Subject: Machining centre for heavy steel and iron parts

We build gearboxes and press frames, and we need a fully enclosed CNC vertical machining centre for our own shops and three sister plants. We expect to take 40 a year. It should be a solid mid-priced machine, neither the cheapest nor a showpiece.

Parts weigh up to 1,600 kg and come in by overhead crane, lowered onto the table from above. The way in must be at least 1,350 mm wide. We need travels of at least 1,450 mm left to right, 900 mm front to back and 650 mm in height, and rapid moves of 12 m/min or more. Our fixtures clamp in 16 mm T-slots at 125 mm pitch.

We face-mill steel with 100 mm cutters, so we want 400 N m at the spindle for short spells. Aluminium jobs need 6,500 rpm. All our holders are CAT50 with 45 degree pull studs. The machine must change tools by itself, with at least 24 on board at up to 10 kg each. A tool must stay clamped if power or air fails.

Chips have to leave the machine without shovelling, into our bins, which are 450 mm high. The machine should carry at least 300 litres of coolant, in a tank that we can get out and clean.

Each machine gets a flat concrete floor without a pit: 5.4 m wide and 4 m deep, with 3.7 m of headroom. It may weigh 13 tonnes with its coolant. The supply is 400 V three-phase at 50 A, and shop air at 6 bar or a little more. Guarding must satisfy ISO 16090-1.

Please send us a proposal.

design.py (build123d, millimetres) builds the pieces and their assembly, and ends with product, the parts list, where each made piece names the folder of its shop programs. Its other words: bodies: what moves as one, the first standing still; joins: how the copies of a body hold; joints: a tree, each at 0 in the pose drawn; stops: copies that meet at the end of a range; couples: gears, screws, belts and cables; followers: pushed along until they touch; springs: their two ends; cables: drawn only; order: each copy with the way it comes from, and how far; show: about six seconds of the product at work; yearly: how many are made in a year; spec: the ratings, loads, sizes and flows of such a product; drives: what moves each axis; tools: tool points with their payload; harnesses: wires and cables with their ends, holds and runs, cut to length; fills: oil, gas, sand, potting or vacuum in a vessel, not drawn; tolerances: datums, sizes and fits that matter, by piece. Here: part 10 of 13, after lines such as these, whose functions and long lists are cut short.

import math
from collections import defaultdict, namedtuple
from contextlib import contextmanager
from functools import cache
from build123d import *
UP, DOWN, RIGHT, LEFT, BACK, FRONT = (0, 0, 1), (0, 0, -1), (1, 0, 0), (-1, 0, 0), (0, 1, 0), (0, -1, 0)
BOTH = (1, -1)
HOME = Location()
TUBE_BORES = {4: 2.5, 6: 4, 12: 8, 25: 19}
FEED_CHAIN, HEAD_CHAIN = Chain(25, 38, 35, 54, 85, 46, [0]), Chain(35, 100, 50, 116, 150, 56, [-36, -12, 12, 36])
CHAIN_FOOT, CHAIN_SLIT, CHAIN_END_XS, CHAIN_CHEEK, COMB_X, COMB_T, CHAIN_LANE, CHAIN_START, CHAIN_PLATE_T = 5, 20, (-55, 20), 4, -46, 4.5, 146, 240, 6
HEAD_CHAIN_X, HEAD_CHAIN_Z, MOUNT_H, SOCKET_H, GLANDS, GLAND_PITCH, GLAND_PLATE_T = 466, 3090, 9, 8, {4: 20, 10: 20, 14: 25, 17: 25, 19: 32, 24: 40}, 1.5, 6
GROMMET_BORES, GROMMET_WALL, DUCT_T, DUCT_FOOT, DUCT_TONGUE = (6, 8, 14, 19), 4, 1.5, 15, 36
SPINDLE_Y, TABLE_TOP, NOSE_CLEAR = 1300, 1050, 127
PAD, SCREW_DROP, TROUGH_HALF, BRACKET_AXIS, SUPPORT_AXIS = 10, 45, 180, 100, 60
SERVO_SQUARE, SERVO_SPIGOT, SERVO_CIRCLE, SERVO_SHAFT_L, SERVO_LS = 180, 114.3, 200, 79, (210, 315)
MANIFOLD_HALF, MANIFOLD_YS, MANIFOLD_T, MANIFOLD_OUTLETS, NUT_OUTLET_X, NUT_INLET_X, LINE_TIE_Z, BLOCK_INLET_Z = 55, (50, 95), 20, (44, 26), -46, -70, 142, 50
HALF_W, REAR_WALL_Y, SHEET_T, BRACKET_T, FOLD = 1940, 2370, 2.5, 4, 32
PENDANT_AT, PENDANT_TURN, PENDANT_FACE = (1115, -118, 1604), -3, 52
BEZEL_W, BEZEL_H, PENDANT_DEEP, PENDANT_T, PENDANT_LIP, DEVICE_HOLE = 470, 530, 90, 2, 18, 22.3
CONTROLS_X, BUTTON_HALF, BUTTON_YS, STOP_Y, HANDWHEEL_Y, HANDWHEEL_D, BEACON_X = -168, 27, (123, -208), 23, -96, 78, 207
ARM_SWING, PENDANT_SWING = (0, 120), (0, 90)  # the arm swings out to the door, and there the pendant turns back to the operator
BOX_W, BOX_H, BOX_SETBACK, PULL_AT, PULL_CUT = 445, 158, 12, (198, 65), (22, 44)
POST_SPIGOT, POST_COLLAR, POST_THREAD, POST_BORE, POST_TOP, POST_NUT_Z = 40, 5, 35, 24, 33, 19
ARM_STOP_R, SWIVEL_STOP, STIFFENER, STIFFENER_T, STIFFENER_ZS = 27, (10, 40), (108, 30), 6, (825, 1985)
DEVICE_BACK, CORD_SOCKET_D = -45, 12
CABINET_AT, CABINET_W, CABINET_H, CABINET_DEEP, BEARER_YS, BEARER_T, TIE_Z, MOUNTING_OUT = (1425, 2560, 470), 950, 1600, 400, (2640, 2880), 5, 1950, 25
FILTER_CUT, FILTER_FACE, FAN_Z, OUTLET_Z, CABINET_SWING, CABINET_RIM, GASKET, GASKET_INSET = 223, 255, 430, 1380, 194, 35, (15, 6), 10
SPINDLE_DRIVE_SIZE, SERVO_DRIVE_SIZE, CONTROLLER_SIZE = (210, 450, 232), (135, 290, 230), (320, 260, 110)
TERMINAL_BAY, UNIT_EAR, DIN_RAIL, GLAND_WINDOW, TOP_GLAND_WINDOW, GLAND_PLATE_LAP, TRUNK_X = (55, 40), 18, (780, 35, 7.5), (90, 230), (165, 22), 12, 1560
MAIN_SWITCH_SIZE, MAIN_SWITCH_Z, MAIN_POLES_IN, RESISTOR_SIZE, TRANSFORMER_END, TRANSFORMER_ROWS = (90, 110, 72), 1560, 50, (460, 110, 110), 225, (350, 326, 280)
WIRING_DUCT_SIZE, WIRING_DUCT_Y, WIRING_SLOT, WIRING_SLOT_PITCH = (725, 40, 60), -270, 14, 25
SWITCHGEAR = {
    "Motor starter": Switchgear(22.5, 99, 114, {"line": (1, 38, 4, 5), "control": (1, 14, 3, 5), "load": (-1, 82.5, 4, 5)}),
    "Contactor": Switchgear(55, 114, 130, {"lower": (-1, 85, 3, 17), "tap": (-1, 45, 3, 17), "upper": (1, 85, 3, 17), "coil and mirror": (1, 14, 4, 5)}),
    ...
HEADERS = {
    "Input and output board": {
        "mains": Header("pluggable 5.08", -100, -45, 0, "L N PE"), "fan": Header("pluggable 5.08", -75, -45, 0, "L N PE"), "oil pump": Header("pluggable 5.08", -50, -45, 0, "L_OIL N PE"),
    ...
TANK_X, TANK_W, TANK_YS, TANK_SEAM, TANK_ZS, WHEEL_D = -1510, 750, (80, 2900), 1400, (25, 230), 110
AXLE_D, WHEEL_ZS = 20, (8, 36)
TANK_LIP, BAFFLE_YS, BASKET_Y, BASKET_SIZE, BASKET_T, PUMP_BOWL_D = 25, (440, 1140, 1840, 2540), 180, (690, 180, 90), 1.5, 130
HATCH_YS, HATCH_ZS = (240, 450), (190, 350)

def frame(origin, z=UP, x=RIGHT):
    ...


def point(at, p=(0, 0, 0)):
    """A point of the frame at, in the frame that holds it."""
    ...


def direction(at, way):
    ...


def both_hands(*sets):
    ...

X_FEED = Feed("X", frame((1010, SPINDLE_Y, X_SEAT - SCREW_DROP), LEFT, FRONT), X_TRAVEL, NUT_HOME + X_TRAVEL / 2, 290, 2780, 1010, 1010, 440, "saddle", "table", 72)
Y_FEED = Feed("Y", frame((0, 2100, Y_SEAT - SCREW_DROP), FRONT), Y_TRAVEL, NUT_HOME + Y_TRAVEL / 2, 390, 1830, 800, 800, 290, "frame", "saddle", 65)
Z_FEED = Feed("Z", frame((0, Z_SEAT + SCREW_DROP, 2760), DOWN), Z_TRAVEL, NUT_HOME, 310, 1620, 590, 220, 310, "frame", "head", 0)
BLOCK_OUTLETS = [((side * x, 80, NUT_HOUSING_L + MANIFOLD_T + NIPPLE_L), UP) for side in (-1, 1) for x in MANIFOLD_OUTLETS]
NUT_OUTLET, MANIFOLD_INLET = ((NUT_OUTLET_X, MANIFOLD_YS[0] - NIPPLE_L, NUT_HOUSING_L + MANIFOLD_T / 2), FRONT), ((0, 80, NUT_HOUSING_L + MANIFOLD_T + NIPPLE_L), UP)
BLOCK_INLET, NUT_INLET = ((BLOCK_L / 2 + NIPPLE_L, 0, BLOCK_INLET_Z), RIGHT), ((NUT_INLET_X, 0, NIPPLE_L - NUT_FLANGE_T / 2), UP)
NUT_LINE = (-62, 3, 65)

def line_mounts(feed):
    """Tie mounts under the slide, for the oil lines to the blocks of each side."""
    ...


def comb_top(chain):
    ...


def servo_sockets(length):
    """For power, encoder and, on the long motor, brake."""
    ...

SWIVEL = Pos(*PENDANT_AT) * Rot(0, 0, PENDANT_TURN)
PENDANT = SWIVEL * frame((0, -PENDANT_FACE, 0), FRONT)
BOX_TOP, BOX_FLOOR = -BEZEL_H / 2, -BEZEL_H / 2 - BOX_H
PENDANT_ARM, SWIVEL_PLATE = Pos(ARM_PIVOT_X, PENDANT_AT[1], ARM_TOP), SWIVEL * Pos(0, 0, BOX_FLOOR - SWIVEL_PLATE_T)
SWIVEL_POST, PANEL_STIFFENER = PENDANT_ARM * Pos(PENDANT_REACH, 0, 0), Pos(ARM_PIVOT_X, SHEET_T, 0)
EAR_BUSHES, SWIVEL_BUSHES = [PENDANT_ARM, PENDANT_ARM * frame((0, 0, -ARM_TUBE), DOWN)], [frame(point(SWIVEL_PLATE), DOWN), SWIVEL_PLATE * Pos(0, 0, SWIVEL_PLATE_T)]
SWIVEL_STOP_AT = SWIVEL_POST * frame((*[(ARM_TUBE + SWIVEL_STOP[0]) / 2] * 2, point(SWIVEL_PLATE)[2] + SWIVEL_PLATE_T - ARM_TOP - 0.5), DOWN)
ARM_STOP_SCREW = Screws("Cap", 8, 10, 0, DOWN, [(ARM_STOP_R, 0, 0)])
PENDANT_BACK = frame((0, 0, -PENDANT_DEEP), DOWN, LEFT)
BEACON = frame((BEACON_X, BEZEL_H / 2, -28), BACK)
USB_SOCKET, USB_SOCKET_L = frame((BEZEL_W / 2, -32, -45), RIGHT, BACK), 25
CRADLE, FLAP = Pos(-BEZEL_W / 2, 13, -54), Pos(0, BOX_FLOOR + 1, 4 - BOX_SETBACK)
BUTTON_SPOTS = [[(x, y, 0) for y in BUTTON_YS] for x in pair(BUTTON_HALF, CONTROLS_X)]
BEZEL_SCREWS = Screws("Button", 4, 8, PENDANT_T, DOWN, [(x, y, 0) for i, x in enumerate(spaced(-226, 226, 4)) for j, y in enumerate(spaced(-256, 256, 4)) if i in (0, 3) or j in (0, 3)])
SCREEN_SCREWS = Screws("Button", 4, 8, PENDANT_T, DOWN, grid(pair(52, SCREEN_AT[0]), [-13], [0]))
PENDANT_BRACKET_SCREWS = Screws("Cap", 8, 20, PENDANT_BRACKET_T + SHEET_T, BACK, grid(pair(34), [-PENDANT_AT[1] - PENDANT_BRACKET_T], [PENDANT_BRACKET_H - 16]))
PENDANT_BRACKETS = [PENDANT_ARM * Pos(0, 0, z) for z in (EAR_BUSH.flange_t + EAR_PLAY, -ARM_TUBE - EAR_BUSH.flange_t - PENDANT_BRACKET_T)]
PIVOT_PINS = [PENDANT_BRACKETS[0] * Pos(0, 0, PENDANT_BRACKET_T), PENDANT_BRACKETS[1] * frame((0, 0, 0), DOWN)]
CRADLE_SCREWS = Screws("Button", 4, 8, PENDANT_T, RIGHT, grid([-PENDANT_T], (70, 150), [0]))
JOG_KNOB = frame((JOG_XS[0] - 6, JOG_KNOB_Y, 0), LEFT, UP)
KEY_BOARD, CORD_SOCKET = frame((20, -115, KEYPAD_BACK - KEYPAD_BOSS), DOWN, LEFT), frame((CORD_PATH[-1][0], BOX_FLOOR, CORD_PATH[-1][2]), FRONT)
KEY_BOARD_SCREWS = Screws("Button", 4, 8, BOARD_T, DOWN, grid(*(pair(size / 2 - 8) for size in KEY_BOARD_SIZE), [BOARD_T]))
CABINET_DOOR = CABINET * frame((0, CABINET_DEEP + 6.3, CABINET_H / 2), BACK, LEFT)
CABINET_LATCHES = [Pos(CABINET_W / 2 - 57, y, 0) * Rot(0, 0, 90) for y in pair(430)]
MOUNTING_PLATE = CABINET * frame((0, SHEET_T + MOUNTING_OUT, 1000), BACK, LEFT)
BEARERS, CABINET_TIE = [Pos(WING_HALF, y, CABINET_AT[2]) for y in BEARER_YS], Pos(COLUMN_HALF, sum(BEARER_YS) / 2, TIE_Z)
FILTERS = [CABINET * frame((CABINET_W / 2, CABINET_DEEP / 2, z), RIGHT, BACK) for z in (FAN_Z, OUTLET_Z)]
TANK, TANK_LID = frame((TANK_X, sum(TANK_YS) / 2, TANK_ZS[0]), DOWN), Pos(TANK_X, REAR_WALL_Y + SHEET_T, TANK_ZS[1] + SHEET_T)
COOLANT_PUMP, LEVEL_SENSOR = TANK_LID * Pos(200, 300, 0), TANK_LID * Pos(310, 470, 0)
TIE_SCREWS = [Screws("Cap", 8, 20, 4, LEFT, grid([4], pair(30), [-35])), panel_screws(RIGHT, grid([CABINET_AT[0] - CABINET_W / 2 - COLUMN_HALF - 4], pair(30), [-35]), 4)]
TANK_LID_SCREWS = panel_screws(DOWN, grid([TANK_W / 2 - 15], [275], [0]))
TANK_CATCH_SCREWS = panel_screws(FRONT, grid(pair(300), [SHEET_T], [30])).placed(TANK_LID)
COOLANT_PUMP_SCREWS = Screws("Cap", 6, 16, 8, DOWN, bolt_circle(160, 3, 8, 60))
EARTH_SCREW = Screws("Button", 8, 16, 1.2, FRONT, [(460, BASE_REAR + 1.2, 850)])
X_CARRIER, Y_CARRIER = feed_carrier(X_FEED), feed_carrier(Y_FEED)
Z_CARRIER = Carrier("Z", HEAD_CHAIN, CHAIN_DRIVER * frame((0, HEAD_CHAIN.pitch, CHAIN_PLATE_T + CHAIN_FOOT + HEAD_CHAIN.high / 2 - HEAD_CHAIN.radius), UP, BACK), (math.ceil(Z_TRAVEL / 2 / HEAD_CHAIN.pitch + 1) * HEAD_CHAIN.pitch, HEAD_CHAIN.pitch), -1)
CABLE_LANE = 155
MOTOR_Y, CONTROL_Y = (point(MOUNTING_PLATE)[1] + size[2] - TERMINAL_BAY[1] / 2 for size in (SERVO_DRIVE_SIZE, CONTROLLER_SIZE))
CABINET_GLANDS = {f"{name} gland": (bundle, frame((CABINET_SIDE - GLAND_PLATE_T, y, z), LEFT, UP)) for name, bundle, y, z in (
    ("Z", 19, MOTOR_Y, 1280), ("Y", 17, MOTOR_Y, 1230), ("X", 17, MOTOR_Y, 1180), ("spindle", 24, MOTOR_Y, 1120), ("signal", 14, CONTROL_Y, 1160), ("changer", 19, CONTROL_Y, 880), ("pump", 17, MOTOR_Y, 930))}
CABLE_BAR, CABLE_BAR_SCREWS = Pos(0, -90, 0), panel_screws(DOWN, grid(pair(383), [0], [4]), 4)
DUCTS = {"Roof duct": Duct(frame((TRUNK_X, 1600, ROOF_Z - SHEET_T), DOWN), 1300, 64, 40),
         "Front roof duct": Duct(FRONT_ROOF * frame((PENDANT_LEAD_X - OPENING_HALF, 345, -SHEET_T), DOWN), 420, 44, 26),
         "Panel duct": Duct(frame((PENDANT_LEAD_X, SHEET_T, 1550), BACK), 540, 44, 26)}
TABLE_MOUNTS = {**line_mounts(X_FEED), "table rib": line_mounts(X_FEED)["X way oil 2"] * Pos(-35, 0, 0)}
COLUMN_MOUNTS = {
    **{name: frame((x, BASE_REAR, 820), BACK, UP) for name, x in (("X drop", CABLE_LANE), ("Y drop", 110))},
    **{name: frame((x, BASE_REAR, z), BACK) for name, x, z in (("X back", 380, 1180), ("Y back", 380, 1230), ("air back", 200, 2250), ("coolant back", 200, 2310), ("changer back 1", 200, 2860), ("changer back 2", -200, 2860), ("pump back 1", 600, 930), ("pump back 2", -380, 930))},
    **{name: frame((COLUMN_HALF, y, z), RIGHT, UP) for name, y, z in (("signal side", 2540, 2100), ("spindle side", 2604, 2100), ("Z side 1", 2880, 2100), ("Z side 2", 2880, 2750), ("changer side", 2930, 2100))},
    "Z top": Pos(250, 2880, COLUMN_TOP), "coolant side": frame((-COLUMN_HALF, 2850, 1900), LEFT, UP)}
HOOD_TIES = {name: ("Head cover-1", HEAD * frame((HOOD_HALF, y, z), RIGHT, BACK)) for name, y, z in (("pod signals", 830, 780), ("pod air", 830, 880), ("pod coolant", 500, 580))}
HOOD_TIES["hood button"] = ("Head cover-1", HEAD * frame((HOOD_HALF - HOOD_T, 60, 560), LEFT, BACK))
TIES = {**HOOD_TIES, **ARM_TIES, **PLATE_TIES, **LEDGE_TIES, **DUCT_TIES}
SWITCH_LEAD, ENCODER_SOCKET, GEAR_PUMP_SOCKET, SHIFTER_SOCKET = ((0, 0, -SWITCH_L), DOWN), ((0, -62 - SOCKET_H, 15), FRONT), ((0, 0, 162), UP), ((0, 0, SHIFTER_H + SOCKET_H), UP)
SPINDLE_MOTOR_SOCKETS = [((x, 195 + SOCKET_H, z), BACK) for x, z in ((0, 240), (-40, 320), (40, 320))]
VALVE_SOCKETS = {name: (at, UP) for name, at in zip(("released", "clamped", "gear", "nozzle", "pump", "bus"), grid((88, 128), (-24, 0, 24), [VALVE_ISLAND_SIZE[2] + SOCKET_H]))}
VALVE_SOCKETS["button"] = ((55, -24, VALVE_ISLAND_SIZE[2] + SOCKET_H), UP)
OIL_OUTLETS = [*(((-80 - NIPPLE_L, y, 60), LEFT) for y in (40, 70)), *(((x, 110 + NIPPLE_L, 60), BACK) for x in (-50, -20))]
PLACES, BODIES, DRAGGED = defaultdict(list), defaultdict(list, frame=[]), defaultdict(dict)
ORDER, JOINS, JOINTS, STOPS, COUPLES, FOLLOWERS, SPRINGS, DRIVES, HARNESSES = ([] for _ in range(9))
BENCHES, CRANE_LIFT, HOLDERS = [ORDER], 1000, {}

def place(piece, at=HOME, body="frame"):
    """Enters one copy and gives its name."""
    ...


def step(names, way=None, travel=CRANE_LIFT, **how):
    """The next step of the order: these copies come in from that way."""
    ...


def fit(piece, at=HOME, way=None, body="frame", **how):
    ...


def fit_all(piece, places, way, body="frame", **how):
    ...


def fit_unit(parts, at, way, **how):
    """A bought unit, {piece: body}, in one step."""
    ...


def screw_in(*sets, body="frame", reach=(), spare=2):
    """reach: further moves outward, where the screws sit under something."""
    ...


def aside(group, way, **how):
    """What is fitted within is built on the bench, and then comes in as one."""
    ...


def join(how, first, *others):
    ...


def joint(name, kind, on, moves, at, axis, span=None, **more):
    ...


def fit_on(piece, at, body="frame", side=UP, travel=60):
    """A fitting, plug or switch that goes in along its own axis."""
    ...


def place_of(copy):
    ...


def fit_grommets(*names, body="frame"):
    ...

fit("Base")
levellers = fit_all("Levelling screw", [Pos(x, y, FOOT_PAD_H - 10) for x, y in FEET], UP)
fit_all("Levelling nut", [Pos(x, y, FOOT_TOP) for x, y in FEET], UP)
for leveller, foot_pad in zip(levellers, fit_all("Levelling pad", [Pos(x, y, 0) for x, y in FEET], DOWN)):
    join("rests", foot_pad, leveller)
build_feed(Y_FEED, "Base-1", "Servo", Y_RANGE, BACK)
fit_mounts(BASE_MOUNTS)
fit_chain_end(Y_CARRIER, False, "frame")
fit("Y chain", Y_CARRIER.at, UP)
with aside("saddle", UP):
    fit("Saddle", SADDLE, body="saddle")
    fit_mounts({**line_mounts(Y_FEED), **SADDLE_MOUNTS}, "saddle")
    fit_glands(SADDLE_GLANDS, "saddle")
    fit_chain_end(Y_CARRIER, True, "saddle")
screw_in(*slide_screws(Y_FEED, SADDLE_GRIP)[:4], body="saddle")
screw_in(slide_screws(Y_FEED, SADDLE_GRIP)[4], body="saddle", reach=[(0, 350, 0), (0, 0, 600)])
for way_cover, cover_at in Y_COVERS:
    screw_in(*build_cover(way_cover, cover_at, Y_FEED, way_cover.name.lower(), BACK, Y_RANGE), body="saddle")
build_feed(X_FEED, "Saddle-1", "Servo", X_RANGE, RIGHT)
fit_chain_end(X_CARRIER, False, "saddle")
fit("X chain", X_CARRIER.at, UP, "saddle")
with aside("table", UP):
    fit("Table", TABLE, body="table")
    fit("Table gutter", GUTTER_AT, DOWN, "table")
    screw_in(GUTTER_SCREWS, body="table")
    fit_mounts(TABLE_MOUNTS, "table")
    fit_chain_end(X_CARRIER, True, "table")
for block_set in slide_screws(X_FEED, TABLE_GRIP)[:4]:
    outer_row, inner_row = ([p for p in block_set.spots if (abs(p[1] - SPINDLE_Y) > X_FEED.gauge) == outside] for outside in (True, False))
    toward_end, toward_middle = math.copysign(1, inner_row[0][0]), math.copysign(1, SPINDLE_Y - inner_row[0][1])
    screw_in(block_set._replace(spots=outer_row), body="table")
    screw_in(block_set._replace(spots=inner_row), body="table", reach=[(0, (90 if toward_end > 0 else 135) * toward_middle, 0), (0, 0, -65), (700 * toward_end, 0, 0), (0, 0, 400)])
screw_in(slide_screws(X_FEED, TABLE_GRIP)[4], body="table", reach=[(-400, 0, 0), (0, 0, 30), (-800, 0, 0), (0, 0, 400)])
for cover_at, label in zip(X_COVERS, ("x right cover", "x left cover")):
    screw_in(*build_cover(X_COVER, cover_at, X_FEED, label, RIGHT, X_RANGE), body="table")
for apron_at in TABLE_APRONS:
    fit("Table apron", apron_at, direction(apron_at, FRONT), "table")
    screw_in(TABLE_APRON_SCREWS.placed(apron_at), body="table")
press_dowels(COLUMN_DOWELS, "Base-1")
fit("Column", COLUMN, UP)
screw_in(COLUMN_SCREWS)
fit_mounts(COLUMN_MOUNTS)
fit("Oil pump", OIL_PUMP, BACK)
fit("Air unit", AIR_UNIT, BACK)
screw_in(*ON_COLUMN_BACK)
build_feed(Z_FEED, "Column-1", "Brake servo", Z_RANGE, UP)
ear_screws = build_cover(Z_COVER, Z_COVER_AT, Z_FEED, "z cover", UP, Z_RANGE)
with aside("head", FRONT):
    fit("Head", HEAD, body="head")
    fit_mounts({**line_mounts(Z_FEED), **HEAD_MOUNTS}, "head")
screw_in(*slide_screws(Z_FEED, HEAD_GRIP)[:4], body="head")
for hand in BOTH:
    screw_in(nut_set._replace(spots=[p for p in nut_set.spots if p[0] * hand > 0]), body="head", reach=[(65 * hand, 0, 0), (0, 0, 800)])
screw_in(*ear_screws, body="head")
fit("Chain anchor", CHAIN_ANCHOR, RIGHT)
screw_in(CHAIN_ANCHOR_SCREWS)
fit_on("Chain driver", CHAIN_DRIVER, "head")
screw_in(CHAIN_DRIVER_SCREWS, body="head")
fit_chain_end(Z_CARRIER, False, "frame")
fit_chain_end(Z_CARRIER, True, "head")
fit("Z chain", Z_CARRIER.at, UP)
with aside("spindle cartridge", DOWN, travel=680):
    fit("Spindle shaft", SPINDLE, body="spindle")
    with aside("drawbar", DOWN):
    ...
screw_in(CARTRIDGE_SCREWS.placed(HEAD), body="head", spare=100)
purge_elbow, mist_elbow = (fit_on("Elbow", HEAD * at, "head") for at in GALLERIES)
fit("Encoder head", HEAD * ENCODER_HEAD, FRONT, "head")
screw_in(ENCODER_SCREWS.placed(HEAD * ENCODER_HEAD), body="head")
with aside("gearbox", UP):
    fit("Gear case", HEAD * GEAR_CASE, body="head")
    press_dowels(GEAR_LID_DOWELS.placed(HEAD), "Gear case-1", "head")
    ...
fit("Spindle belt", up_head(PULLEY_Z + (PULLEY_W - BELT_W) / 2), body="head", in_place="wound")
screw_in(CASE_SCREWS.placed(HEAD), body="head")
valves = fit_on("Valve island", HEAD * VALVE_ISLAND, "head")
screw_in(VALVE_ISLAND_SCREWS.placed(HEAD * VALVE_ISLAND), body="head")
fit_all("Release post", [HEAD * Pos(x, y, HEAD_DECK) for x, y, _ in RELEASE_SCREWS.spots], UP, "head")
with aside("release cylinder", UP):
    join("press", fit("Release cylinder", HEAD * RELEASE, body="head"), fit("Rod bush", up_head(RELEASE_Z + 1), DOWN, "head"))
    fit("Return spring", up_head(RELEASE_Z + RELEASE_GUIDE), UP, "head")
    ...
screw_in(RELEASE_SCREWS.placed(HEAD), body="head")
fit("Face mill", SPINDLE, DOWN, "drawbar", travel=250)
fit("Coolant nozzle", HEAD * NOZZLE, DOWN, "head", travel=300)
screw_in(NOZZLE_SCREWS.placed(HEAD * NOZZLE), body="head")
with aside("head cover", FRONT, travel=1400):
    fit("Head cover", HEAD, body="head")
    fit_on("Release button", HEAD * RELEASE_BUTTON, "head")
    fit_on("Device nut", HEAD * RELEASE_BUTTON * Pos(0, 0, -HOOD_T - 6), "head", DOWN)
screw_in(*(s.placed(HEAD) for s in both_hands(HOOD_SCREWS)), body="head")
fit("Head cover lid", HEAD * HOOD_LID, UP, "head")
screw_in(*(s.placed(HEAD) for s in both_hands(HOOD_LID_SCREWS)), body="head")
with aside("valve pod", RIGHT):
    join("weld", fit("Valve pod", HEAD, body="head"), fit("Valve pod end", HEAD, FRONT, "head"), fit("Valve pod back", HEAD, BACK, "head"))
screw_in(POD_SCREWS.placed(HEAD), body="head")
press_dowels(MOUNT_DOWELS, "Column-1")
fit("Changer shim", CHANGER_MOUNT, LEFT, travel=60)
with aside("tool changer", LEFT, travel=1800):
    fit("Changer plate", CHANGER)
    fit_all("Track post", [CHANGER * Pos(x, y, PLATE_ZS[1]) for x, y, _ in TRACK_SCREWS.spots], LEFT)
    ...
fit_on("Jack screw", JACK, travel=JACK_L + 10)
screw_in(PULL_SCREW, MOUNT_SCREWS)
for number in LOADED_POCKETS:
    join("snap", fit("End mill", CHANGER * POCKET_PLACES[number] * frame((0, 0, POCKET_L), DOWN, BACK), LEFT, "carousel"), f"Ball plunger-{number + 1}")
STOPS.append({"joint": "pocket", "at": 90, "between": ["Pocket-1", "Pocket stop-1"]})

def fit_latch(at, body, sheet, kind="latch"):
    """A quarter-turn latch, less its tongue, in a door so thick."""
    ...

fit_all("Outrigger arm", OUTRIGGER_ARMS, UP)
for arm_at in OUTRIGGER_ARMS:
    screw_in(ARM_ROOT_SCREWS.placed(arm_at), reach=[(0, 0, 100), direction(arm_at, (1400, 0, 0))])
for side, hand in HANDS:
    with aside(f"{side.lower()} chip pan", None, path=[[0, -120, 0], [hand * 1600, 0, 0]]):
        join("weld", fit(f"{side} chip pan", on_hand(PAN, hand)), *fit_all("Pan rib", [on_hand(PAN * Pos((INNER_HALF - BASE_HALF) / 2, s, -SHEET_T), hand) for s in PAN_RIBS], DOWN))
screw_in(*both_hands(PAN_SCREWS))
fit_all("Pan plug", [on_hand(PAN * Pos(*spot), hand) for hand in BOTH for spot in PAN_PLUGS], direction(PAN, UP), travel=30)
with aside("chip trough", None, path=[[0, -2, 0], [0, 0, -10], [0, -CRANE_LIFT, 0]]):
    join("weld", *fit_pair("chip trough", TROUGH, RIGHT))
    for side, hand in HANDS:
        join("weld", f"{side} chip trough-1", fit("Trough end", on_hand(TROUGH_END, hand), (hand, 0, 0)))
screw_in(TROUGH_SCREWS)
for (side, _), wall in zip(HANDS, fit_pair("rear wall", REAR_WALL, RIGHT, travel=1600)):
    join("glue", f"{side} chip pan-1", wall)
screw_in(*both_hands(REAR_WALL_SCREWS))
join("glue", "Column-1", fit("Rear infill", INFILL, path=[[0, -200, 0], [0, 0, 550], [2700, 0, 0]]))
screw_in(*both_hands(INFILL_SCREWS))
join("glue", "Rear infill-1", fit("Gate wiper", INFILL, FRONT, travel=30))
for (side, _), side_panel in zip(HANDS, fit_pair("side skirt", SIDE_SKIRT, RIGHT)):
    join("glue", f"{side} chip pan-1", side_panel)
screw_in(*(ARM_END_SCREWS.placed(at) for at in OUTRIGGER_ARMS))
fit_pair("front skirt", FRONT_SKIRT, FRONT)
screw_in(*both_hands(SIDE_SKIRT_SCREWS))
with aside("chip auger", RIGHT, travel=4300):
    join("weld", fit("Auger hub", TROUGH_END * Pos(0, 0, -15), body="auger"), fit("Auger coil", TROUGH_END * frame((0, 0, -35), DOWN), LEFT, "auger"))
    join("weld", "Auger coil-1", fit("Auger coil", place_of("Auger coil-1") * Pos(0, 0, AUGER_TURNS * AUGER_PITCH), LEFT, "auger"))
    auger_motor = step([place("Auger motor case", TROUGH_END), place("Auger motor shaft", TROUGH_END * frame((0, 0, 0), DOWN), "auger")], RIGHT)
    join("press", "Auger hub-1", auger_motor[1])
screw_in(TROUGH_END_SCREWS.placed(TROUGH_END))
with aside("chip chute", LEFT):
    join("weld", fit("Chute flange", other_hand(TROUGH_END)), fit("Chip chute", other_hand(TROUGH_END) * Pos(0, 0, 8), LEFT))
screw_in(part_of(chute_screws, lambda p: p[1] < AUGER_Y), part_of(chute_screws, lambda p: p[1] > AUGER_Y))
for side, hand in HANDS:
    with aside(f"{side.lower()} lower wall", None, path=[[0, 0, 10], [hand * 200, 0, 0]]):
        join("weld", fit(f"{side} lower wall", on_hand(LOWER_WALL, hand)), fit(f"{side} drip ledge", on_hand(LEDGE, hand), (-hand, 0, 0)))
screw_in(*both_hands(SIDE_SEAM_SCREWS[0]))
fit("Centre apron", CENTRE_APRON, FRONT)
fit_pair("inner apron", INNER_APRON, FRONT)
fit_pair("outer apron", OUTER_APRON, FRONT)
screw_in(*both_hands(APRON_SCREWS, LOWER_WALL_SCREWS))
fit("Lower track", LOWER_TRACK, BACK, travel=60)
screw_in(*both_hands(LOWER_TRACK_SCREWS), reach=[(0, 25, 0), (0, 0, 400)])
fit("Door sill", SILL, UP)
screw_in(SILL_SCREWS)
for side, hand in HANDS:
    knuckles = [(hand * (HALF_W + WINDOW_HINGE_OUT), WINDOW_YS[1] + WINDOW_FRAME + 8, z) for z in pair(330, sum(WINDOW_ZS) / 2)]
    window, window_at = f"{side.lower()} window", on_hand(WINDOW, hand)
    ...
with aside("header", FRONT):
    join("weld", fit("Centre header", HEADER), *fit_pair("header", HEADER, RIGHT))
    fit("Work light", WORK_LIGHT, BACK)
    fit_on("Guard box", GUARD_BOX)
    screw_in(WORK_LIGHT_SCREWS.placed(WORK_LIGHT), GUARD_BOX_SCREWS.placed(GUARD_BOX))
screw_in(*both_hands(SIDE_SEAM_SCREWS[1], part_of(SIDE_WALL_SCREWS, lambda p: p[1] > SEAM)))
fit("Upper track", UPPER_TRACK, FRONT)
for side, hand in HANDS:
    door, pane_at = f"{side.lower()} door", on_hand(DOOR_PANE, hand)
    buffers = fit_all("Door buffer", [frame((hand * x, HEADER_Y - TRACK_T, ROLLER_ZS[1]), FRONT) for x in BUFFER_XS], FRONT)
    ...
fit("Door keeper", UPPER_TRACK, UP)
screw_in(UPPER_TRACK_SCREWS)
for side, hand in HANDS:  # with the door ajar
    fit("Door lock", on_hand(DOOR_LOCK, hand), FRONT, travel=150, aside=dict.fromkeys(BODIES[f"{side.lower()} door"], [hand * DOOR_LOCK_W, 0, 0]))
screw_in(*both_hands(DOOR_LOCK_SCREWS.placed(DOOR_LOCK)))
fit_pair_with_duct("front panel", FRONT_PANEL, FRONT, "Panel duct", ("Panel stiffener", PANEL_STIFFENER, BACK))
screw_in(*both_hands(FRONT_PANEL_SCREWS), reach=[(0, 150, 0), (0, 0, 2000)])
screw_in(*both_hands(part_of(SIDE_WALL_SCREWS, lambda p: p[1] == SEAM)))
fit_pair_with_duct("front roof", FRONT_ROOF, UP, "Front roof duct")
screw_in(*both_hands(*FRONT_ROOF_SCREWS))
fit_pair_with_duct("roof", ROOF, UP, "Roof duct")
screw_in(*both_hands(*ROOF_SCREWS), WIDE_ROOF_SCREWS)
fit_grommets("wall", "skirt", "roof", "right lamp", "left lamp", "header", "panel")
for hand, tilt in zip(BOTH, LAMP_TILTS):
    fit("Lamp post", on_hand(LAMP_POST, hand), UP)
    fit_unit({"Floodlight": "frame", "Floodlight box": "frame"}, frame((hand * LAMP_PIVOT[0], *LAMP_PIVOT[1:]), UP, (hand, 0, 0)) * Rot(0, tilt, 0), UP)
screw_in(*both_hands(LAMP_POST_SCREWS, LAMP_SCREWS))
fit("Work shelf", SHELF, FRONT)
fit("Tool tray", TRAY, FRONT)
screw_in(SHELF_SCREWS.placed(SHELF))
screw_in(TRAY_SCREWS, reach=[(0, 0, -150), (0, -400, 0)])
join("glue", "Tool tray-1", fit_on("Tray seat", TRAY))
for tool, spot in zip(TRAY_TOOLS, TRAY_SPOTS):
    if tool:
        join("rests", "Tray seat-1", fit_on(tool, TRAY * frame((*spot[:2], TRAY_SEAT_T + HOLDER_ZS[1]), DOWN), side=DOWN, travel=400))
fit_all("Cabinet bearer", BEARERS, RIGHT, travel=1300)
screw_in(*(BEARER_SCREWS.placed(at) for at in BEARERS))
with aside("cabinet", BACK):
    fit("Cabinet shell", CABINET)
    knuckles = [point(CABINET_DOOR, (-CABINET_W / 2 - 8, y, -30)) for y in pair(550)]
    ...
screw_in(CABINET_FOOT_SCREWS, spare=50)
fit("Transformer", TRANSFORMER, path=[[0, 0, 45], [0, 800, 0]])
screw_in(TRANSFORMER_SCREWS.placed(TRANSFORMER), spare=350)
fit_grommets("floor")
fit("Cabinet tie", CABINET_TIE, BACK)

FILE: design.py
screw_in(*(s.placed(CABINET_TIE) for s in TIE_SCREWS), reach=[(0, 0, -100), (0, 600, 0)])

# Coolant
with aside("coolant tank", BACK, travel=3100):
    lengths = [fit("Tank front", TANK), fit("Coolant tank", TANK, BACK)]
    join("weld", *lengths)
    for baffle_y in BAFFLE_YS:
        join("weld", lengths[baffle_y > TANK_SEAM], fit("Tank baffle", Pos(TANK_X, baffle_y, TANK_ZS[0]), BACK, travel=TANK_YS[1]))
    for tank_part, end_y, axle_y in zip(lengths, (TANK_YS[0] - SHEET_T, TANK_YS[1]), (BAFFLE_YS[0], BAFFLE_YS[-1])):
        join("weld", tank_part, fit("Tank end", Pos(TANK_X, end_y, TANK_ZS[0]), UP))
        for hand in BOTH:
            wheel_name, hub = f"tank wheel {len(PLACES['Tank wheel']) + 1}", frame((TANK_X + hand * TANK_W / 2, axle_y, WHEEL_D / 2), (hand, 0, 0), UP)
            join("weld", tank_part, fit_unit({"Tank axle": "frame", "Tank wheel": wheel_name}, hub, (hand, 0, 0))[0])
            joint(wheel_name, "hinge", "frame", wheel_name, point(hub, (0, 0, sum(WHEEL_ZS) / 2)), RIGHT)
    fit("Tank lid", TANK_LID, UP)
    screw_in(*(s.placed(TANK_LID) for s in both_hands(TANK_LID_SCREWS)))
    fit("Coolant pump", COOLANT_PUMP, UP)
    screw_in(COOLANT_PUMP_SCREWS.placed(COOLANT_PUMP))
    fit_on("Level sensor", LEVEL_SENSOR, travel=250)
screw_in(TANK_CATCH_SCREWS, EARTH_SCREW)
join("rests", lengths[0], fit("Chip basket", frame((TANK_X, BASKET_Y, TANK_ZS[1] - BASKET_SIZE[2]), DOWN), path=[[0, sum(HATCH_YS) / 2 - BASKET_Y, 0], [0, 0, BASKET_SIZE[2] + 10], [-900, 0, 0]]))


# Pendant
def fit_device(fixed, moving, at, body="pendant"):
    fit_unit({fixed: "pendant", moving: body}, PENDANT * at, direction(PENDANT * at, UP), travel=80)
    fit("Device nut", PENDANT * at * Pos(0, 0, -PENDANT_T - 6), direction(PENDANT * at, DOWN), "pendant", travel=60)


facing, behind = direction(PENDANT, UP), direction(PENDANT, DOWN)
brackets = fit_all("Pendant bracket", PENDANT_BRACKETS, FRONT)
screw_in(*(PENDANT_BRACKET_SCREWS.placed(at) for at in PENDANT_BRACKETS))
with aside("pendant arm", FRONT):
    join("weld", fit("Pendant arm", PENDANT_ARM, body="pendant arm"), fit_on("Swivel post", SWIVEL_POST, "pendant arm"))
    join("press", "Pendant arm-1", *(fit_on("Ear bush", at, "pendant arm") for at in EAR_BUSHES))
for pendant_bracket, pin_at in zip(brackets, PIVOT_PINS):
    join("press", pendant_bracket, fit_on("Pivot pin", pin_at))
arm_stop, = screw_in(ARM_STOP_SCREW.placed(PENDANT_ARM), body="pendant arm", spare=20)

with aside("pendant housing", UP):
    fit("Storage box", PENDANT * PENDANT_BACK, body="pendant")
    for hand in BOTH:
        knuckle = step([place("Flap hinge pin half", PENDANT * FLAP * frame((hand * 150, 0, 0), (hand, 0, 0), DOWN), "pendant"),
                        place("Flap hinge socket half", PENDANT * FLAP * frame((hand * 150, 0, 0), (hand, 0, 0), BACK), "flap")], facing)
        join("weld", "Storage box-1", knuckle[0])
        join("weld", "Storage flap-1", knuckle[1])
    join("weld", "Storage box-1", fit("Swivel plate", SWIVEL_PLATE, DOWN, "pendant"), fit("Pendant case", PENDANT * PENDANT_BACK, UP, "pendant"))
    join("weld", "Pendant case-1", *fit_all("Pendant lip", [PENDANT, PENDANT * Rot(0, 0, 180)], facing, "pendant"))
    join("weld", fit("Pendant spine", SWIVEL * Pos(0, PENDANT_DEEP - PENDANT_FACE, BOX_FLOOR), behind, "pendant"), "Swivel plate-1", "Storage box-1", "Pendant case-1")
    fit_on("Cord socket", PENDANT * CORD_SOCKET, "pendant")
    swivel_stop = fit_on("Dowel {}x{}".format(*SWIVEL_STOP), SWIVEL_STOP_AT, "pendant")
    join("press", "Swivel plate-1", swivel_stop, *(fit_on("Swivel bush", at, "pendant") for at in SWIVEL_BUSHES))
fit_on("Lock nut M35", SWIVEL_POST * Pos(0, 0, POST_NUT_Z), "pendant arm")
join("glue", "Storage box-1", fit("Flap magnet", PENDANT * FLAP * Pos(BOX_W / 2 - PENDANT_T, BOX_H - 40, -1), facing, "pendant"))
join("snap", fit("Storage flap", PENDANT * FLAP, facing, "flap"), fit("Flap grip", PENDANT * FLAP * Pos(*PULL_AT, 1), facing, "flap"))
fit_device("Beacon base", "Beacon lens", BEACON)
join("snap", "Pendant case-1", fit_on("USB socket", PENDANT * USB_SOCKET, "pendant"))
fit_grommets("pendant", body="pendant")
with aside("bezel", facing):
    fit("Pendant bezel", PENDANT, body="pendant")
    join("glue", "Pendant bezel-1", fit("Keypad", PENDANT, behind, "pendant"))
    fit_on("Keypad board", PENDANT * KEY_BOARD, "pendant")
    screw_in(KEY_BOARD_SCREWS.placed(PENDANT * KEY_BOARD), body="pendant")
    fit_unit({"Screen housing": "pendant", "Screen glass": "pendant"}, PENDANT, behind)
    screw_in(SCREEN_SCREWS.placed(PENDANT), body="pendant")
    for cap, spots in zip(("Green button", "Red button"), BUTTON_SPOTS):
        for spot in spots:
            fit_device("Button body", cap, Pos(*spot))
    fit_device("Stop body", "Stop head", Pos(CONTROLS_X, STOP_Y, 0), "stop button")
    fit_device("Handwheel body", "Handwheel dial", Pos(CONTROLS_X, HANDWHEEL_Y, 0), "handwheel")
screw_in(BEZEL_SCREWS.placed(PENDANT), body="pendant")
fit("Jog cradle", PENDANT * CRADLE, facing, "pendant")
screw_in(CRADLE_SCREWS.placed(PENDANT * CRADLE), body="pendant")
jog_handle = [place("Jog handle", PENDANT * CRADLE, "pendant"), place("Jog knob", PENDANT * CRADLE * JOG_KNOB, "jog knob")]
join("rests", "Jog cradle-1", step(jog_handle, path=[[0, 0, 10], list(direction(PENDANT, (-150, 0, 0)))])[0])

joint("pendant arm", "hinge", "frame", "pendant arm", point(PENDANT_ARM), DOWN, ARM_SWING, holds_by="hand")
joint("pendant", "hinge", "pendant arm", "pendant", point(SWIVEL_PLATE), UP, PENDANT_SWING, holds_by="hand", after={"pendant arm": 90})
STOPS += [{"joint": name, "at": at, "between": between} for name, span, between in (("pendant arm", ARM_SWING, [arm_stop, brackets[0]]), ("pendant", PENDANT_SWING, [swivel_stop, "Pendant arm-1"])) for at in span]
joint("jog knob", "hinge", "pendant", "jog knob", point(place_of(jog_handle[1])), direction(PENDANT, RIGHT), holds_by=jog_handle)
joint("storage flap", "hinge", "pendant", "flap", point(PENDANT * FLAP, (150, 0, 0)), direction(PENDANT, RIGHT), (0, 90), holds_by="hand")
joint("stop button", "slide", "pendant", "stop button", point(PENDANT, (CONTROLS_X, STOP_Y, 0)), behind, (0, 5), holds_by=["Stop body-1", "Stop head-1"])
joint("handwheel", "hinge", "pendant", "handwheel", point(PENDANT, (CONTROLS_X, HANDWHEEL_Y, 0)), behind, holds_by=["Handwheel body-1", "Handwheel dial-1"])

# The cabinet is shut once all is wired
with aside("cabinet door", UP, travel=40, turn={"at": knuckles[0], "axis": DOWN, "angle": 100}):
    join("weld", fit("Cabinet door", CABINET_DOOR, body="cabinet door"), *fit_all("Hinge socket half", [frame(p, UP, BACK) for p in knuckles], FRONT, "cabinet door"))
    join("glue", "Cabinet door-1", fit("Cabinet gasket", CABINET_DOOR, FRONT, "cabinet door"))
    unlatched = {}
    for latch_at, latch_kind in zip(CABINET_LATCHES, ("lower latch", "upper latch")):
        unlatched |= fit_latch(CABINET_DOOR * latch_at, "cabinet door", SHEET_T, latch_kind)
for latch_at, latch in zip(CABINET_LATCHES, unlatched):
    fit("Latch tongue", CABINET_DOOR * latch_at, body=latch, path=[[0, -95, 0], [0, 0, OUTLET_Z - CABINET_H / 2 - point(latch_at)[1]], [1200, 0, 0]])
joint("cabinet door", "hinge", "frame", "cabinet door", knuckles[0], DOWN, (0, CABINET_SWING), holds_by="hand", after=unlatched)
join("snap", "Cabinet shell-1", fit("Outlet filter", FILTERS[1], RIGHT))


# ---------------------------------------------------------------- Cables and hoses

Line = namedtuple("Line", "kind d cores", defaults=({},))
PHASES = {"U": "black", "V": "brown", "W": "grey", "PE": "green-yellow"}
SPINDLE_CABLE, SERVO_CABLE, BRAKE_SERVO_CABLE = Line("4x10 screened chain cable", 17.1, PHASES), Line("4x2.5 screened chain cable", 10.1, PHASES), Line("4x4 screened cable", 11.9, PHASES)
MOTOR_CABLE, BLOWER_CABLE, SUPPLY_CABLE = Line("4x1.5 cable", 8, PHASES), Line("4x0.75 screened chain cable", 6.9, PHASES), Line("2x0.75 cable", 5.6, {"+24V": "brown", "0V": "blue"})
ENCODER_CABLE = Line("8x0.25 screened chain cable", 6.8, {"+5V": "brown", "0V": "white", "A+": "green", "A-": "yellow", "B+": "grey", "B-": "pink", "Z+": "blue", "Z-": "red"})
SWITCH_CABLE = Line("3x0.34 screened chain cable", 5.2, {"+24V": "brown", "unused": None, "0V": "blue", "signal": "black"})
UNIT_CABLE = Line("5x0.34 screened cable", 6.1, {"+24V": "brown", "signal 2": "white", "0V": "blue", "signal 1": "black", "signal 3": "grey"})
BUS_CABLE = Line("5x0.75 screened chain cable", 7.5, {"screen": "grey", "+24V": "red", "0V": "black", "CAN H": "white", "CAN L": "blue"})
USB_CABLE = Line("4x0.14 screened cable", 4.3, {"+5V": "red", "D-": "white", "D+": "green", "0V": "black"})
TUBES = {d: Line(f"PU hose {d}x{bore}", d) for d, bore in TUBE_BORES.items()}
MAINS_CABLE, RESISTOR_CABLE, PATCH_CABLE = Line("4x10 cable", 16.6, PHASES), Line("3x4 cable", 9.9, {"R+": "brown", "R-": "blue", "PE": "green-yellow"}), Line("Cat6", 6)
CORE_COLOURS = ["brown", "blue", "white", "green", "yellow", "grey", "pink", "red", "black", "violet"]
GUARD_CABLE = Line("8x0.25 cable", 6.2, dict(zip(("+24V", "0V", "in 1", "out 1", "in 2", "out 2", "lock", "shut"), CORE_COLOURS)))
WIRE_DS = {"10 mm2": 6.1, "6 mm2": 4.8, "4 mm2": 4.2, "1.5 mm2": 3, "0.75 mm2": 2.3, "AWG22": 1.6}
WIRE_COLOURS = {"PE": "green-yellow", "N": "blue", "GND": "white", "+24V": "red", "+24V_IN": "red", "+5V": "orange"}
LATE = {"after": "Cabinet tie-1"}  # what is laid before the cabinet stands is tied up the column and connected then
IN_POD = {"after": "@head cover"}
TIED_AFTER = {name: after for names, after in (({**COLUMN_MOUNTS, **CABINET_GLANDS}, LATE["after"]), (HOOD_TIES, IN_POD["after"]), (line_mounts(Y_FEED), "@saddle"), (TABLE_MOUNTS, "@table"), (["X chain moving"], "@table"), (line_mounts(Z_FEED), "@head")) for name in names}


def plug(copy, by, mouth, **more):
    """An end on a copy. The mouth, and the ways "row" and "exit", are in the piece's own frame."""
    at = place_of(copy)
    more = {"keyed": "numbered sleeves", **more} if by not in ("fitting", "ferrule", "lead") else more
    return {"on": copy, "by": by, "at": point(at, mouth[0]), "out": direction(at, mouth[1]), **{word: direction(at, v) if word in ("row", "exit") else v for word, v in more.items()}}


def port(copy, mouth, seat=0, **more):
    """seat: how far the hose or its tail goes in."""
    return plug(copy, "fitting", (tuple(Vector(mouth[0]) - Vector(mouth[1]) * seat), mouth[1]), **more)


def switch_lead(number):
    return plug(f"Proximity switch-{number}", "lead", SWITCH_LEAD)


def terminal(copy, size, x, by, **more):
    """An end in the terminal bay of a drive or of the controller."""
    return plug(copy, by, ((x, TERMINAL_BAY[0] - size[1] / 2, size[2] - TERMINAL_BAY[1] / 2), FRONT), row=RIGHT, fitted_in_place=True, **LATE, **more)


def clamps(copy, row, **more):
    """An end in a row of clamps of the switchgear."""
    unit = SWITCHGEAR[copy.rpartition("-")[0]]
    side, z, _, pitch = unit.rows[row]
    return plug(copy, "ferrule", ((0, side * unit.high / 2, z), (0, side, 0)), row=RIGHT, pitch=pitch, **more)


def starter_output(number):
    return clamps(f"Motor starter-{number}", "load", **LATE)


def hold(name, bundle, lane):
    """What a gland, grommet, bridge, tie mount or chain end of that name does with a bundle."""
    copy, at = TIES.get(name) or (HOLDERS[name], place_of(HOLDERS[name]))
    late = {"after": TIED_AFTER[name]} if name in TIED_AFTER else {}
    if copy.startswith(("Gland", "Grommet")):
        return {"by": copy, "at": point(at, (0, 0, 20 * copy.startswith("Gland"))), "along": direction(at, UP), **late}
    chain = HEAD_CHAIN if copy.startswith("Z") else FEED_CHAIN
    seat = (0, 0, 0) if name in TIES else (0, 0, MOUNT_H) if copy.startswith("Tie") else (COMB_X, chain.lanes[lane] * (1 if name.endswith("fixed") else -1), comb_top(chain))
    return {"tie": copy, "at": point(at * Pos(*seat), (0, 0, bundle / 2)), "along": direction(at, RIGHT), **late}


def run(*via, at=HOME, **more):
    """Ends and holds in turn, between them the length to cut and the points, in the frame at, along which the fitter leads it."""
    return {"via": [list(point(at, v)) if isinstance(v, tuple) else v for v in via], **more}


def trunk(*via):
    return run(*via, cover="ties")


def carried(carrier):
    length = sum(carrier.runs) + math.pi * carrier.chain.radius - 2 * COMB_X
    return run(f"{carrier.name} chain fixed", round(length), f"{carrier.name} chain moving", chain=True)


def fork(at, along):
    return {"at": at, "along": along}


def on_bar(drive):
    return {"tie": "Cable bar-1", "at": (point(place_of(drive))[0], MOTOR_Y, point(MOUNTING_PLATE * CABLE_BAR)[2]), "along": DOWN, **LATE}


def way(links, start, goal, back=None):
    """The ends and holds that a line passes in a harness's tree."""
    if start == goal:
        return [goal]
    onward = (way(links, other, goal, start) for link in links if start in link and back not in link for other in link - {start})
    return next(([start, *rest] for rest in onward if rest), [])


def harness(name, after, lines, forks, *runs, lane=0, ends=(), wires=()):
    """lines: {label: (line, end at its source, end at its load, amps)}; runs call these ends "label in" and "label out".

    wires: (end.pin, end.pin, nets, size, amps) between further ends; the nets take one pin after the other.
    """
    stations = [[v for v in each["via"] if isinstance(v, str)] for each in runs]
    links, ends, cables, singles, passing = [{a, b} for names in stations for a, b in zip(names, names[1:])], dict(ends), [], [], defaultdict(list)
    for label, (line, source, load, *amps) in lines.items():
        ends.update({f"{label} in": source, f"{label} out": load})
        cores = [[net if net == "PE" or "board" in source else f"{name} {label} {net}", str(pin), str(pin), colour, 0 if net == "PE" else amps[0]] for pin, (net, colour) in enumerate(line.cores.items(), 1) if colour]
        cables.append({"kind": line.kind, "d": line.d, "from": f"{label} in", "to": f"{label} out", **({"cores": cores} if cores else {})})
        for station in way(links, f"{label} in", f"{label} out"):
            passing[station].append(line.d)
    for *between, nets, size, amps in wires:
        (source, first), (load, second) = (end.split(".") for end in between)
        for k, net in enumerate(nets.split()):
            singles.append([net, f"{source}.{int(first) + k}", f"{load}.{int(second) + k}", f"{size} {WIRE_COLOURS.get(net, 'black')}", 0 if net == "PE" else amps])
            for station in way(links, source, load):
                passing[station].append(WIRE_DS[size])
    holds = {**forks, **{v: hold(v, max(sum(sorted(ds)[-2:]), 1.2 * math.hypot(*ds) * (len(ds) > 2)), lane) for v, ds in passing.items() if v in HOLDERS or v in TIES}}
    HARNESSES.append({"name": name, "after": after, "ends": ends, "holds": holds, "runs": list(runs), **{word: v for word, v in (("cables", cables), ("wires", singles)) if v}})


def loom(name, ends, wires, *runs, forks=(), after=LATE["after"]):
    """A harness of single wires."""
    harness(name, after, {}, dict(forks), *runs, ends=ends, wires=wires)


def dressed(*via, at=MOUNTING_PLATE, **more):
    return run(*via, at=at, dressed=True, **more)


def ducted(name, lane, drops, wires):
    """A loom in the wiring duct. lane: its place across the duct and over the plate; drops: {end's name: (end, x of its slot, length to the lane)}."""
    spots = {x: (x, WIRING_DUCT_Y + lane[0], lane[1]) for x in sorted(x for _, x, _ in drops.values())}
    (first, (_, start, lead)), *between, (last, (_, end, tail)) = sorted(drops.items(), key=lambda drop: drop[1][1])
    forks = {f"slot {x}": x for _, (_, x, _) in between}
    stations, runs = [(first, start - lead), *forks.items(), (last, end + tail)], [dressed(label, length, f"slot {x}") for label, (_, x, length) in between]
    for (source, a), (load, b) in zip(stations, stations[1:]):
        mostly_inside = min(b, end) - max(a, start) > (b - a) / 2
        runs.append(dressed(source, b - a, *(spot for x, spot in spots.items() if a < x < b), load, **({"in": "Wiring duct-1"} if mostly_inside else {})))
    loom(name, {label: end for label, (end, _, _) in drops.items()}, wires, *runs, forks={station: fork(point(MOUNTING_PLATE, spots[x]), LEFT) for station, x in forks.items()}, after="Input and output board-1")


def in_duct(name):
    return run(f"{name.lower()} 1", DUCTS[name].length + DUCT_TONGUE, f"{name.lower()} 2", **{"in": f"{name}-1"})


def header(name):
    """An end at a plug of one of the two circuit boards."""
    board = next(board for board, plugs in HEADERS.items() if name in plugs)
    return {"board": f"{board}-1", "ref": f"J{list(HEADERS[board]).index(name) + 1}", "keyed": "coding pins"}


def from_board(name, kind, d, load, amps):
    """A cable with a core for each pin of that plug."""
    nets = next(plugs[name].nets.split() for plugs in HEADERS.values() if name in plugs)
    return Line(kind, d, {net: "green-yellow" if net == "PE" else colour for net, colour in zip(nets, CORE_COLOURS)}), header(name), load, amps


def drive_clamps(copy, size, x, z, side=1):
    return plug(copy, "ferrule", ((x, side * (size[1] / 2 - UNIT_EAR), z), (0, side, 0)), row=RIGHT, pitch=15)


def winding(row):
    return plug("Transformer-1", "ferrule", ((TRANSFORMER_END, 0, TRANSFORMER_ROWS[row]), RIGHT), row=BACK, pitch=18)


def main_poles(side):
    return plug("Main switch-1", "ferrule", ((0, side * MAIN_SWITCH_SIZE[1] / 2, -MAIN_POLES_IN), (0, side, 0)), row=RIGHT, pitch=18)


def contacts(copy):
    return plug(copy, "ferrule", ((0, 0, DEVICE_BACK), DOWN), row=RIGHT, pitch=4)


def lay_oil_lines(feed, to_tie, *to_blocks, lift=0):
    """From the manifold on the nut housing to the nut, and by a tie on each side to the block at the motor's end and to the other."""
    manifold, after = f"Oil manifold-{'YXZ'.index(feed.name) + 1}", f"@{feed.name} screw unit"
    harness(f"{feed.name} nut oil", after, {"oil": (TUBES[4], port(manifold, NUT_OUTLET), port(f"{feed.name} ball nut-1", NUT_INLET))}, {}, run("oil in", 120, NUT_LINE, "oil out", at=place_of(manifold)))
    for side, tie in enumerate(line_mounts(feed)):
        lines = {label: (TUBES[4], port(manifold, BLOCK_OUTLETS[2 * side + k]), port(f"{feed.name} block-{2 * (1 - k) + side + 1}", BLOCK_INLET)) for k, label in enumerate(("near", "far"))}
        corner = ((2 * side - 1) * (feed.gauge - 35), SCREW_DROP + BLOCK_INLET_Z + lift, feed.nut + LINE_TIE_Z)
        harness(tie, after, lines, {}, *(run(f"{label} in", to_tie + 15 * k, tie, to_blocks[k], corner, f"{label} out", at=feed.at) for k, label in enumerate(lines)))


def servo_lines(drive, motor, length, switch, cable, amps, turned):
    """Power, encoder and home switch of a feed axis; the motor has angled plugs."""
    power, encoder = servo_sockets(length)[:2]
    return {"power": (cable, terminal(drive, SERVO_DRIVE_SIZE, 20, "ferrule", pitch=10), plug(motor, "M23 6", power, exit=turned), amps),
            "encoder": (ENCODER_CABLE, terminal(drive, SERVO_DRIVE_SIZE, -20, "D-sub 9"), plug(motor, "M23 12", encoder, exit=turned), 0.2),
            "home": (SWITCH_CABLE, terminal(drive, SERVO_DRIVE_SIZE, -47, "pluggable 3.81 4"), switch_lead(switch), 0.02)}


def control(x, by):
    return terminal("Controller-1", CONTROLLER_SIZE, x, by)


def island(name):
    return plug(valves, "M12 5", VALVE_SOCKETS[name], **IN_POD)


# Feed axes and their oil
FROM_DRIVE = [run("power in", 340, "bar"), run("encoder in", 315, "bar"), run("home in", 340, "bar")]
harness("Y axis", "Y chain-1", servo_lines("Servo drive-2", "Servo case-1", SERVO_LS[0], 1, SERVO_CABLE, 16, DOWN), {"bar": on_bar("Servo drive-2")}, *FROM_DRIVE,
        trunk("bar", 485, (1280, MOTOR_Y, 1240), "Y gland", 690, (820, 2820, 1230), (600, 3110, 1230), "Y back", 615, (140, 3107, 1200), "Y drop", 715, (110, 3080, 400), "Y trough"),
        run("Y trough", 350, "power out"), run("Y trough", 275, "encoder out"), run("Y trough", 780, (165, 2520, 380), (168, 2080, 440), "home out"))
harness("X axis", "X chain-1",
        {**servo_lines("Servo drive-1", "Servo case-2", SERVO_LS[0], 2, SERVO_CABLE, 16, UP),
         "Y oil": (TUBES[4], port("Oil pump-1", OIL_OUTLETS[0], **LATE), port("Oil manifold-1", MANIFOLD_INLET, after="Y chain-1")), "X oil": (TUBES[4], port("Oil pump-1", OIL_OUTLETS[1], **LATE), port("Oil manifold-2", MANIFOLD_INLET))},
        {"bar": on_bar("Servo drive-1")}, *FROM_DRIVE,
        run("Y oil in", 705, (-20, 3150, 1390), (150, 3135, 1000), "X drop"), run("X oil in", 745, (0, 3150, 1420), (160, 3135, 1000), "X drop"),
        trunk("bar", 690, (1440, MOTOR_Y, 1195), "X gland", 690, (820, 2820, 1180), (600, 3110, 1180), "X back", 520, (185, 3107, 1150), "X drop", 850, (CABLE_LANE, 3080, 390), "X trough 1", 705, "X trough 2", 610, "Y chain fixed"),
        carried(Y_CARRIER),
        trunk("Y chain moving", 220, (CHAIN_LANE, 1446, 527), "saddle gland", 405, (CHAIN_LANE, 1446, 755), (290, 1446, 755), "saddle 1", 380, (535, 1400, 662), (545, 1190, 662), "saddle 2", 185, "saddle 3"),
        run("saddle 2", 350, (900, 1132, 750), "home out"), run("saddle 3", 590, (1100, 1150, 660), "power out"), run("saddle 3", 630, (1150, 1138, 655), "encoder out"),
        run("saddle gland", 410, (130, 1446, 730), (-150, 1446, 730), "oil gland", 340, (-160, 1446, 570), (-90, 1380, 525), (0, 1375, 525), "Y oil out"),
        run("saddle 1", 755, (490, 1395, 655), (380, 1200, 655), (100, 1154, 660), "X chain fixed"), carried(X_CARRIER),
        run("X chain moving", 140, (-20, 1152, 845), (-10, 1145, 905), "table rib", 210, (-20, 1290, 890), (-15, SPINDLE_Y, 835), "X oil out"))
harness("Z axis", "@Z screw unit",
        {**servo_lines("Servo drive-3", "Brake servo case-1", SERVO_LS[1], 3, BRAKE_SERVO_CABLE, 22, FRONT),
         "brake": (SUPPLY_CABLE, terminal("Servo drive-3", SERVO_DRIVE_SIZE, 49, "pluggable 3.81 2"), plug("Brake servo case-1", "M23 2", servo_sockets(SERVO_LS[1])[2], exit=FRONT), 1.1)},
        {"bar": on_bar("Servo drive-3")}, *FROM_DRIVE, run("brake in", 340, "bar"),
        trunk("bar", 285, (1135, MOTOR_Y, 1280), "Z gland", 1060, (800, 2810, 1300), (560, 2870, 1550), (425, 2880, 1850), "Z side 1", 655, "Z side 2", 500, (455, 2880, 3000), (400, 2880, 3085), "Z top"),
        run("Z top", 495, (135, 2860, 3050), (135, 2620, 3150), "power out"), run("Z top", 525, (125, 2860, 3060), (125, 2650, 3260), "encoder out"), run("Z top", 515, (155, 2860, 3060), (155, 2640, 3210), "brake out"),
        run("Z top", 785, (165, 2860, 3038), (155, 2510, 3038), (165, 2487, 2740), "home out"))
lay_oil_lines(Y_FEED, 150, 315, 440, lift=45)
lay_oil_lines(X_FEED, 155, 450, 450)
lay_oil_lines(Z_FEED, 120, 300, 345)

# Through the Z chain
harness("Spindle motor", "@release cylinder",
        {label: (line, terminal("Spindle drive-1", SPINDLE_DRIVE_SIZE, x, source, pitch=15), plug(spindle_motor[0], load, mouth), amps) for mouth, (label, line, x, source, load, amps) in zip(SPINDLE_MOTOR_SOCKETS, (
            ("power", SPINDLE_CABLE, 0, "ferrule", "M40 6", 39), ("encoder", ENCODER_CABLE, -60, "D-sub 9", "M23 12", 0.2), ("blower", BLOWER_CABLE, 60, "pluggable 5.08 4", "M17 4", 0.3)))},
        {"bar": on_bar("Spindle drive-1")}, run("power in", 177, "bar"), run("encoder in", 165, "bar"), run("blower in", 185, "bar"),
        trunk("bar", 975, (1670, MOTOR_Y, 1130), "spindle gland", 1225, (760, 2790, 1130), (620, 2670, 1500), (430, 2604, 1850), "spindle side", 555, "Z chain fixed"), carried(Z_CARRIER),
        trunk("Z chain moving", 285, (430, 2304, 2920), "head top"),
        run("head top", 450, (20, 2290, 2960), "power out"), run("head top", 545, (-20, 2280, 3020), "encoder out"), run("head top", 480, (55, 2270, 3020), "blower out"))
harness("Head signals", "@release cylinder",
        {"encoder": (ENCODER_CABLE, control(120, "D-sub 9"), plug("Encoder head-1", "M12 8", ENCODER_SOCKET, exit=RIGHT), 0.2), "bus": (BUS_CABLE, control(80, "pluggable 3.81 5"), island("bus"), 2.5)}, {},
        run("encoder in", 315, (1095, CONTROL_Y, 1170), "signal gland"), run("bus in", 375, (1135, CONTROL_Y, 1170), "signal gland"),
        trunk("signal gland", 1165, (820, 2670, 1170), (580, 2560, 1500), (420, 2540, 1850), "signal side", 565, (450, 2560, 2400), "Z chain fixed"), carried(Z_CARRIER),
        trunk("Z chain moving", 515, (450, 2305, 2840), (295, 2240, 2730), "pod signals"), run("pod signals", 405, (370, 1930, 2700), (370, 1803, 2698), "bus out"),
        run("pod signals", 970, (245, 1920, 2610), (245, 1450, 2585), (225, 1380, 2430), "head deck", 325, (200, 1140, 2424), "encoder out"), lane=1)
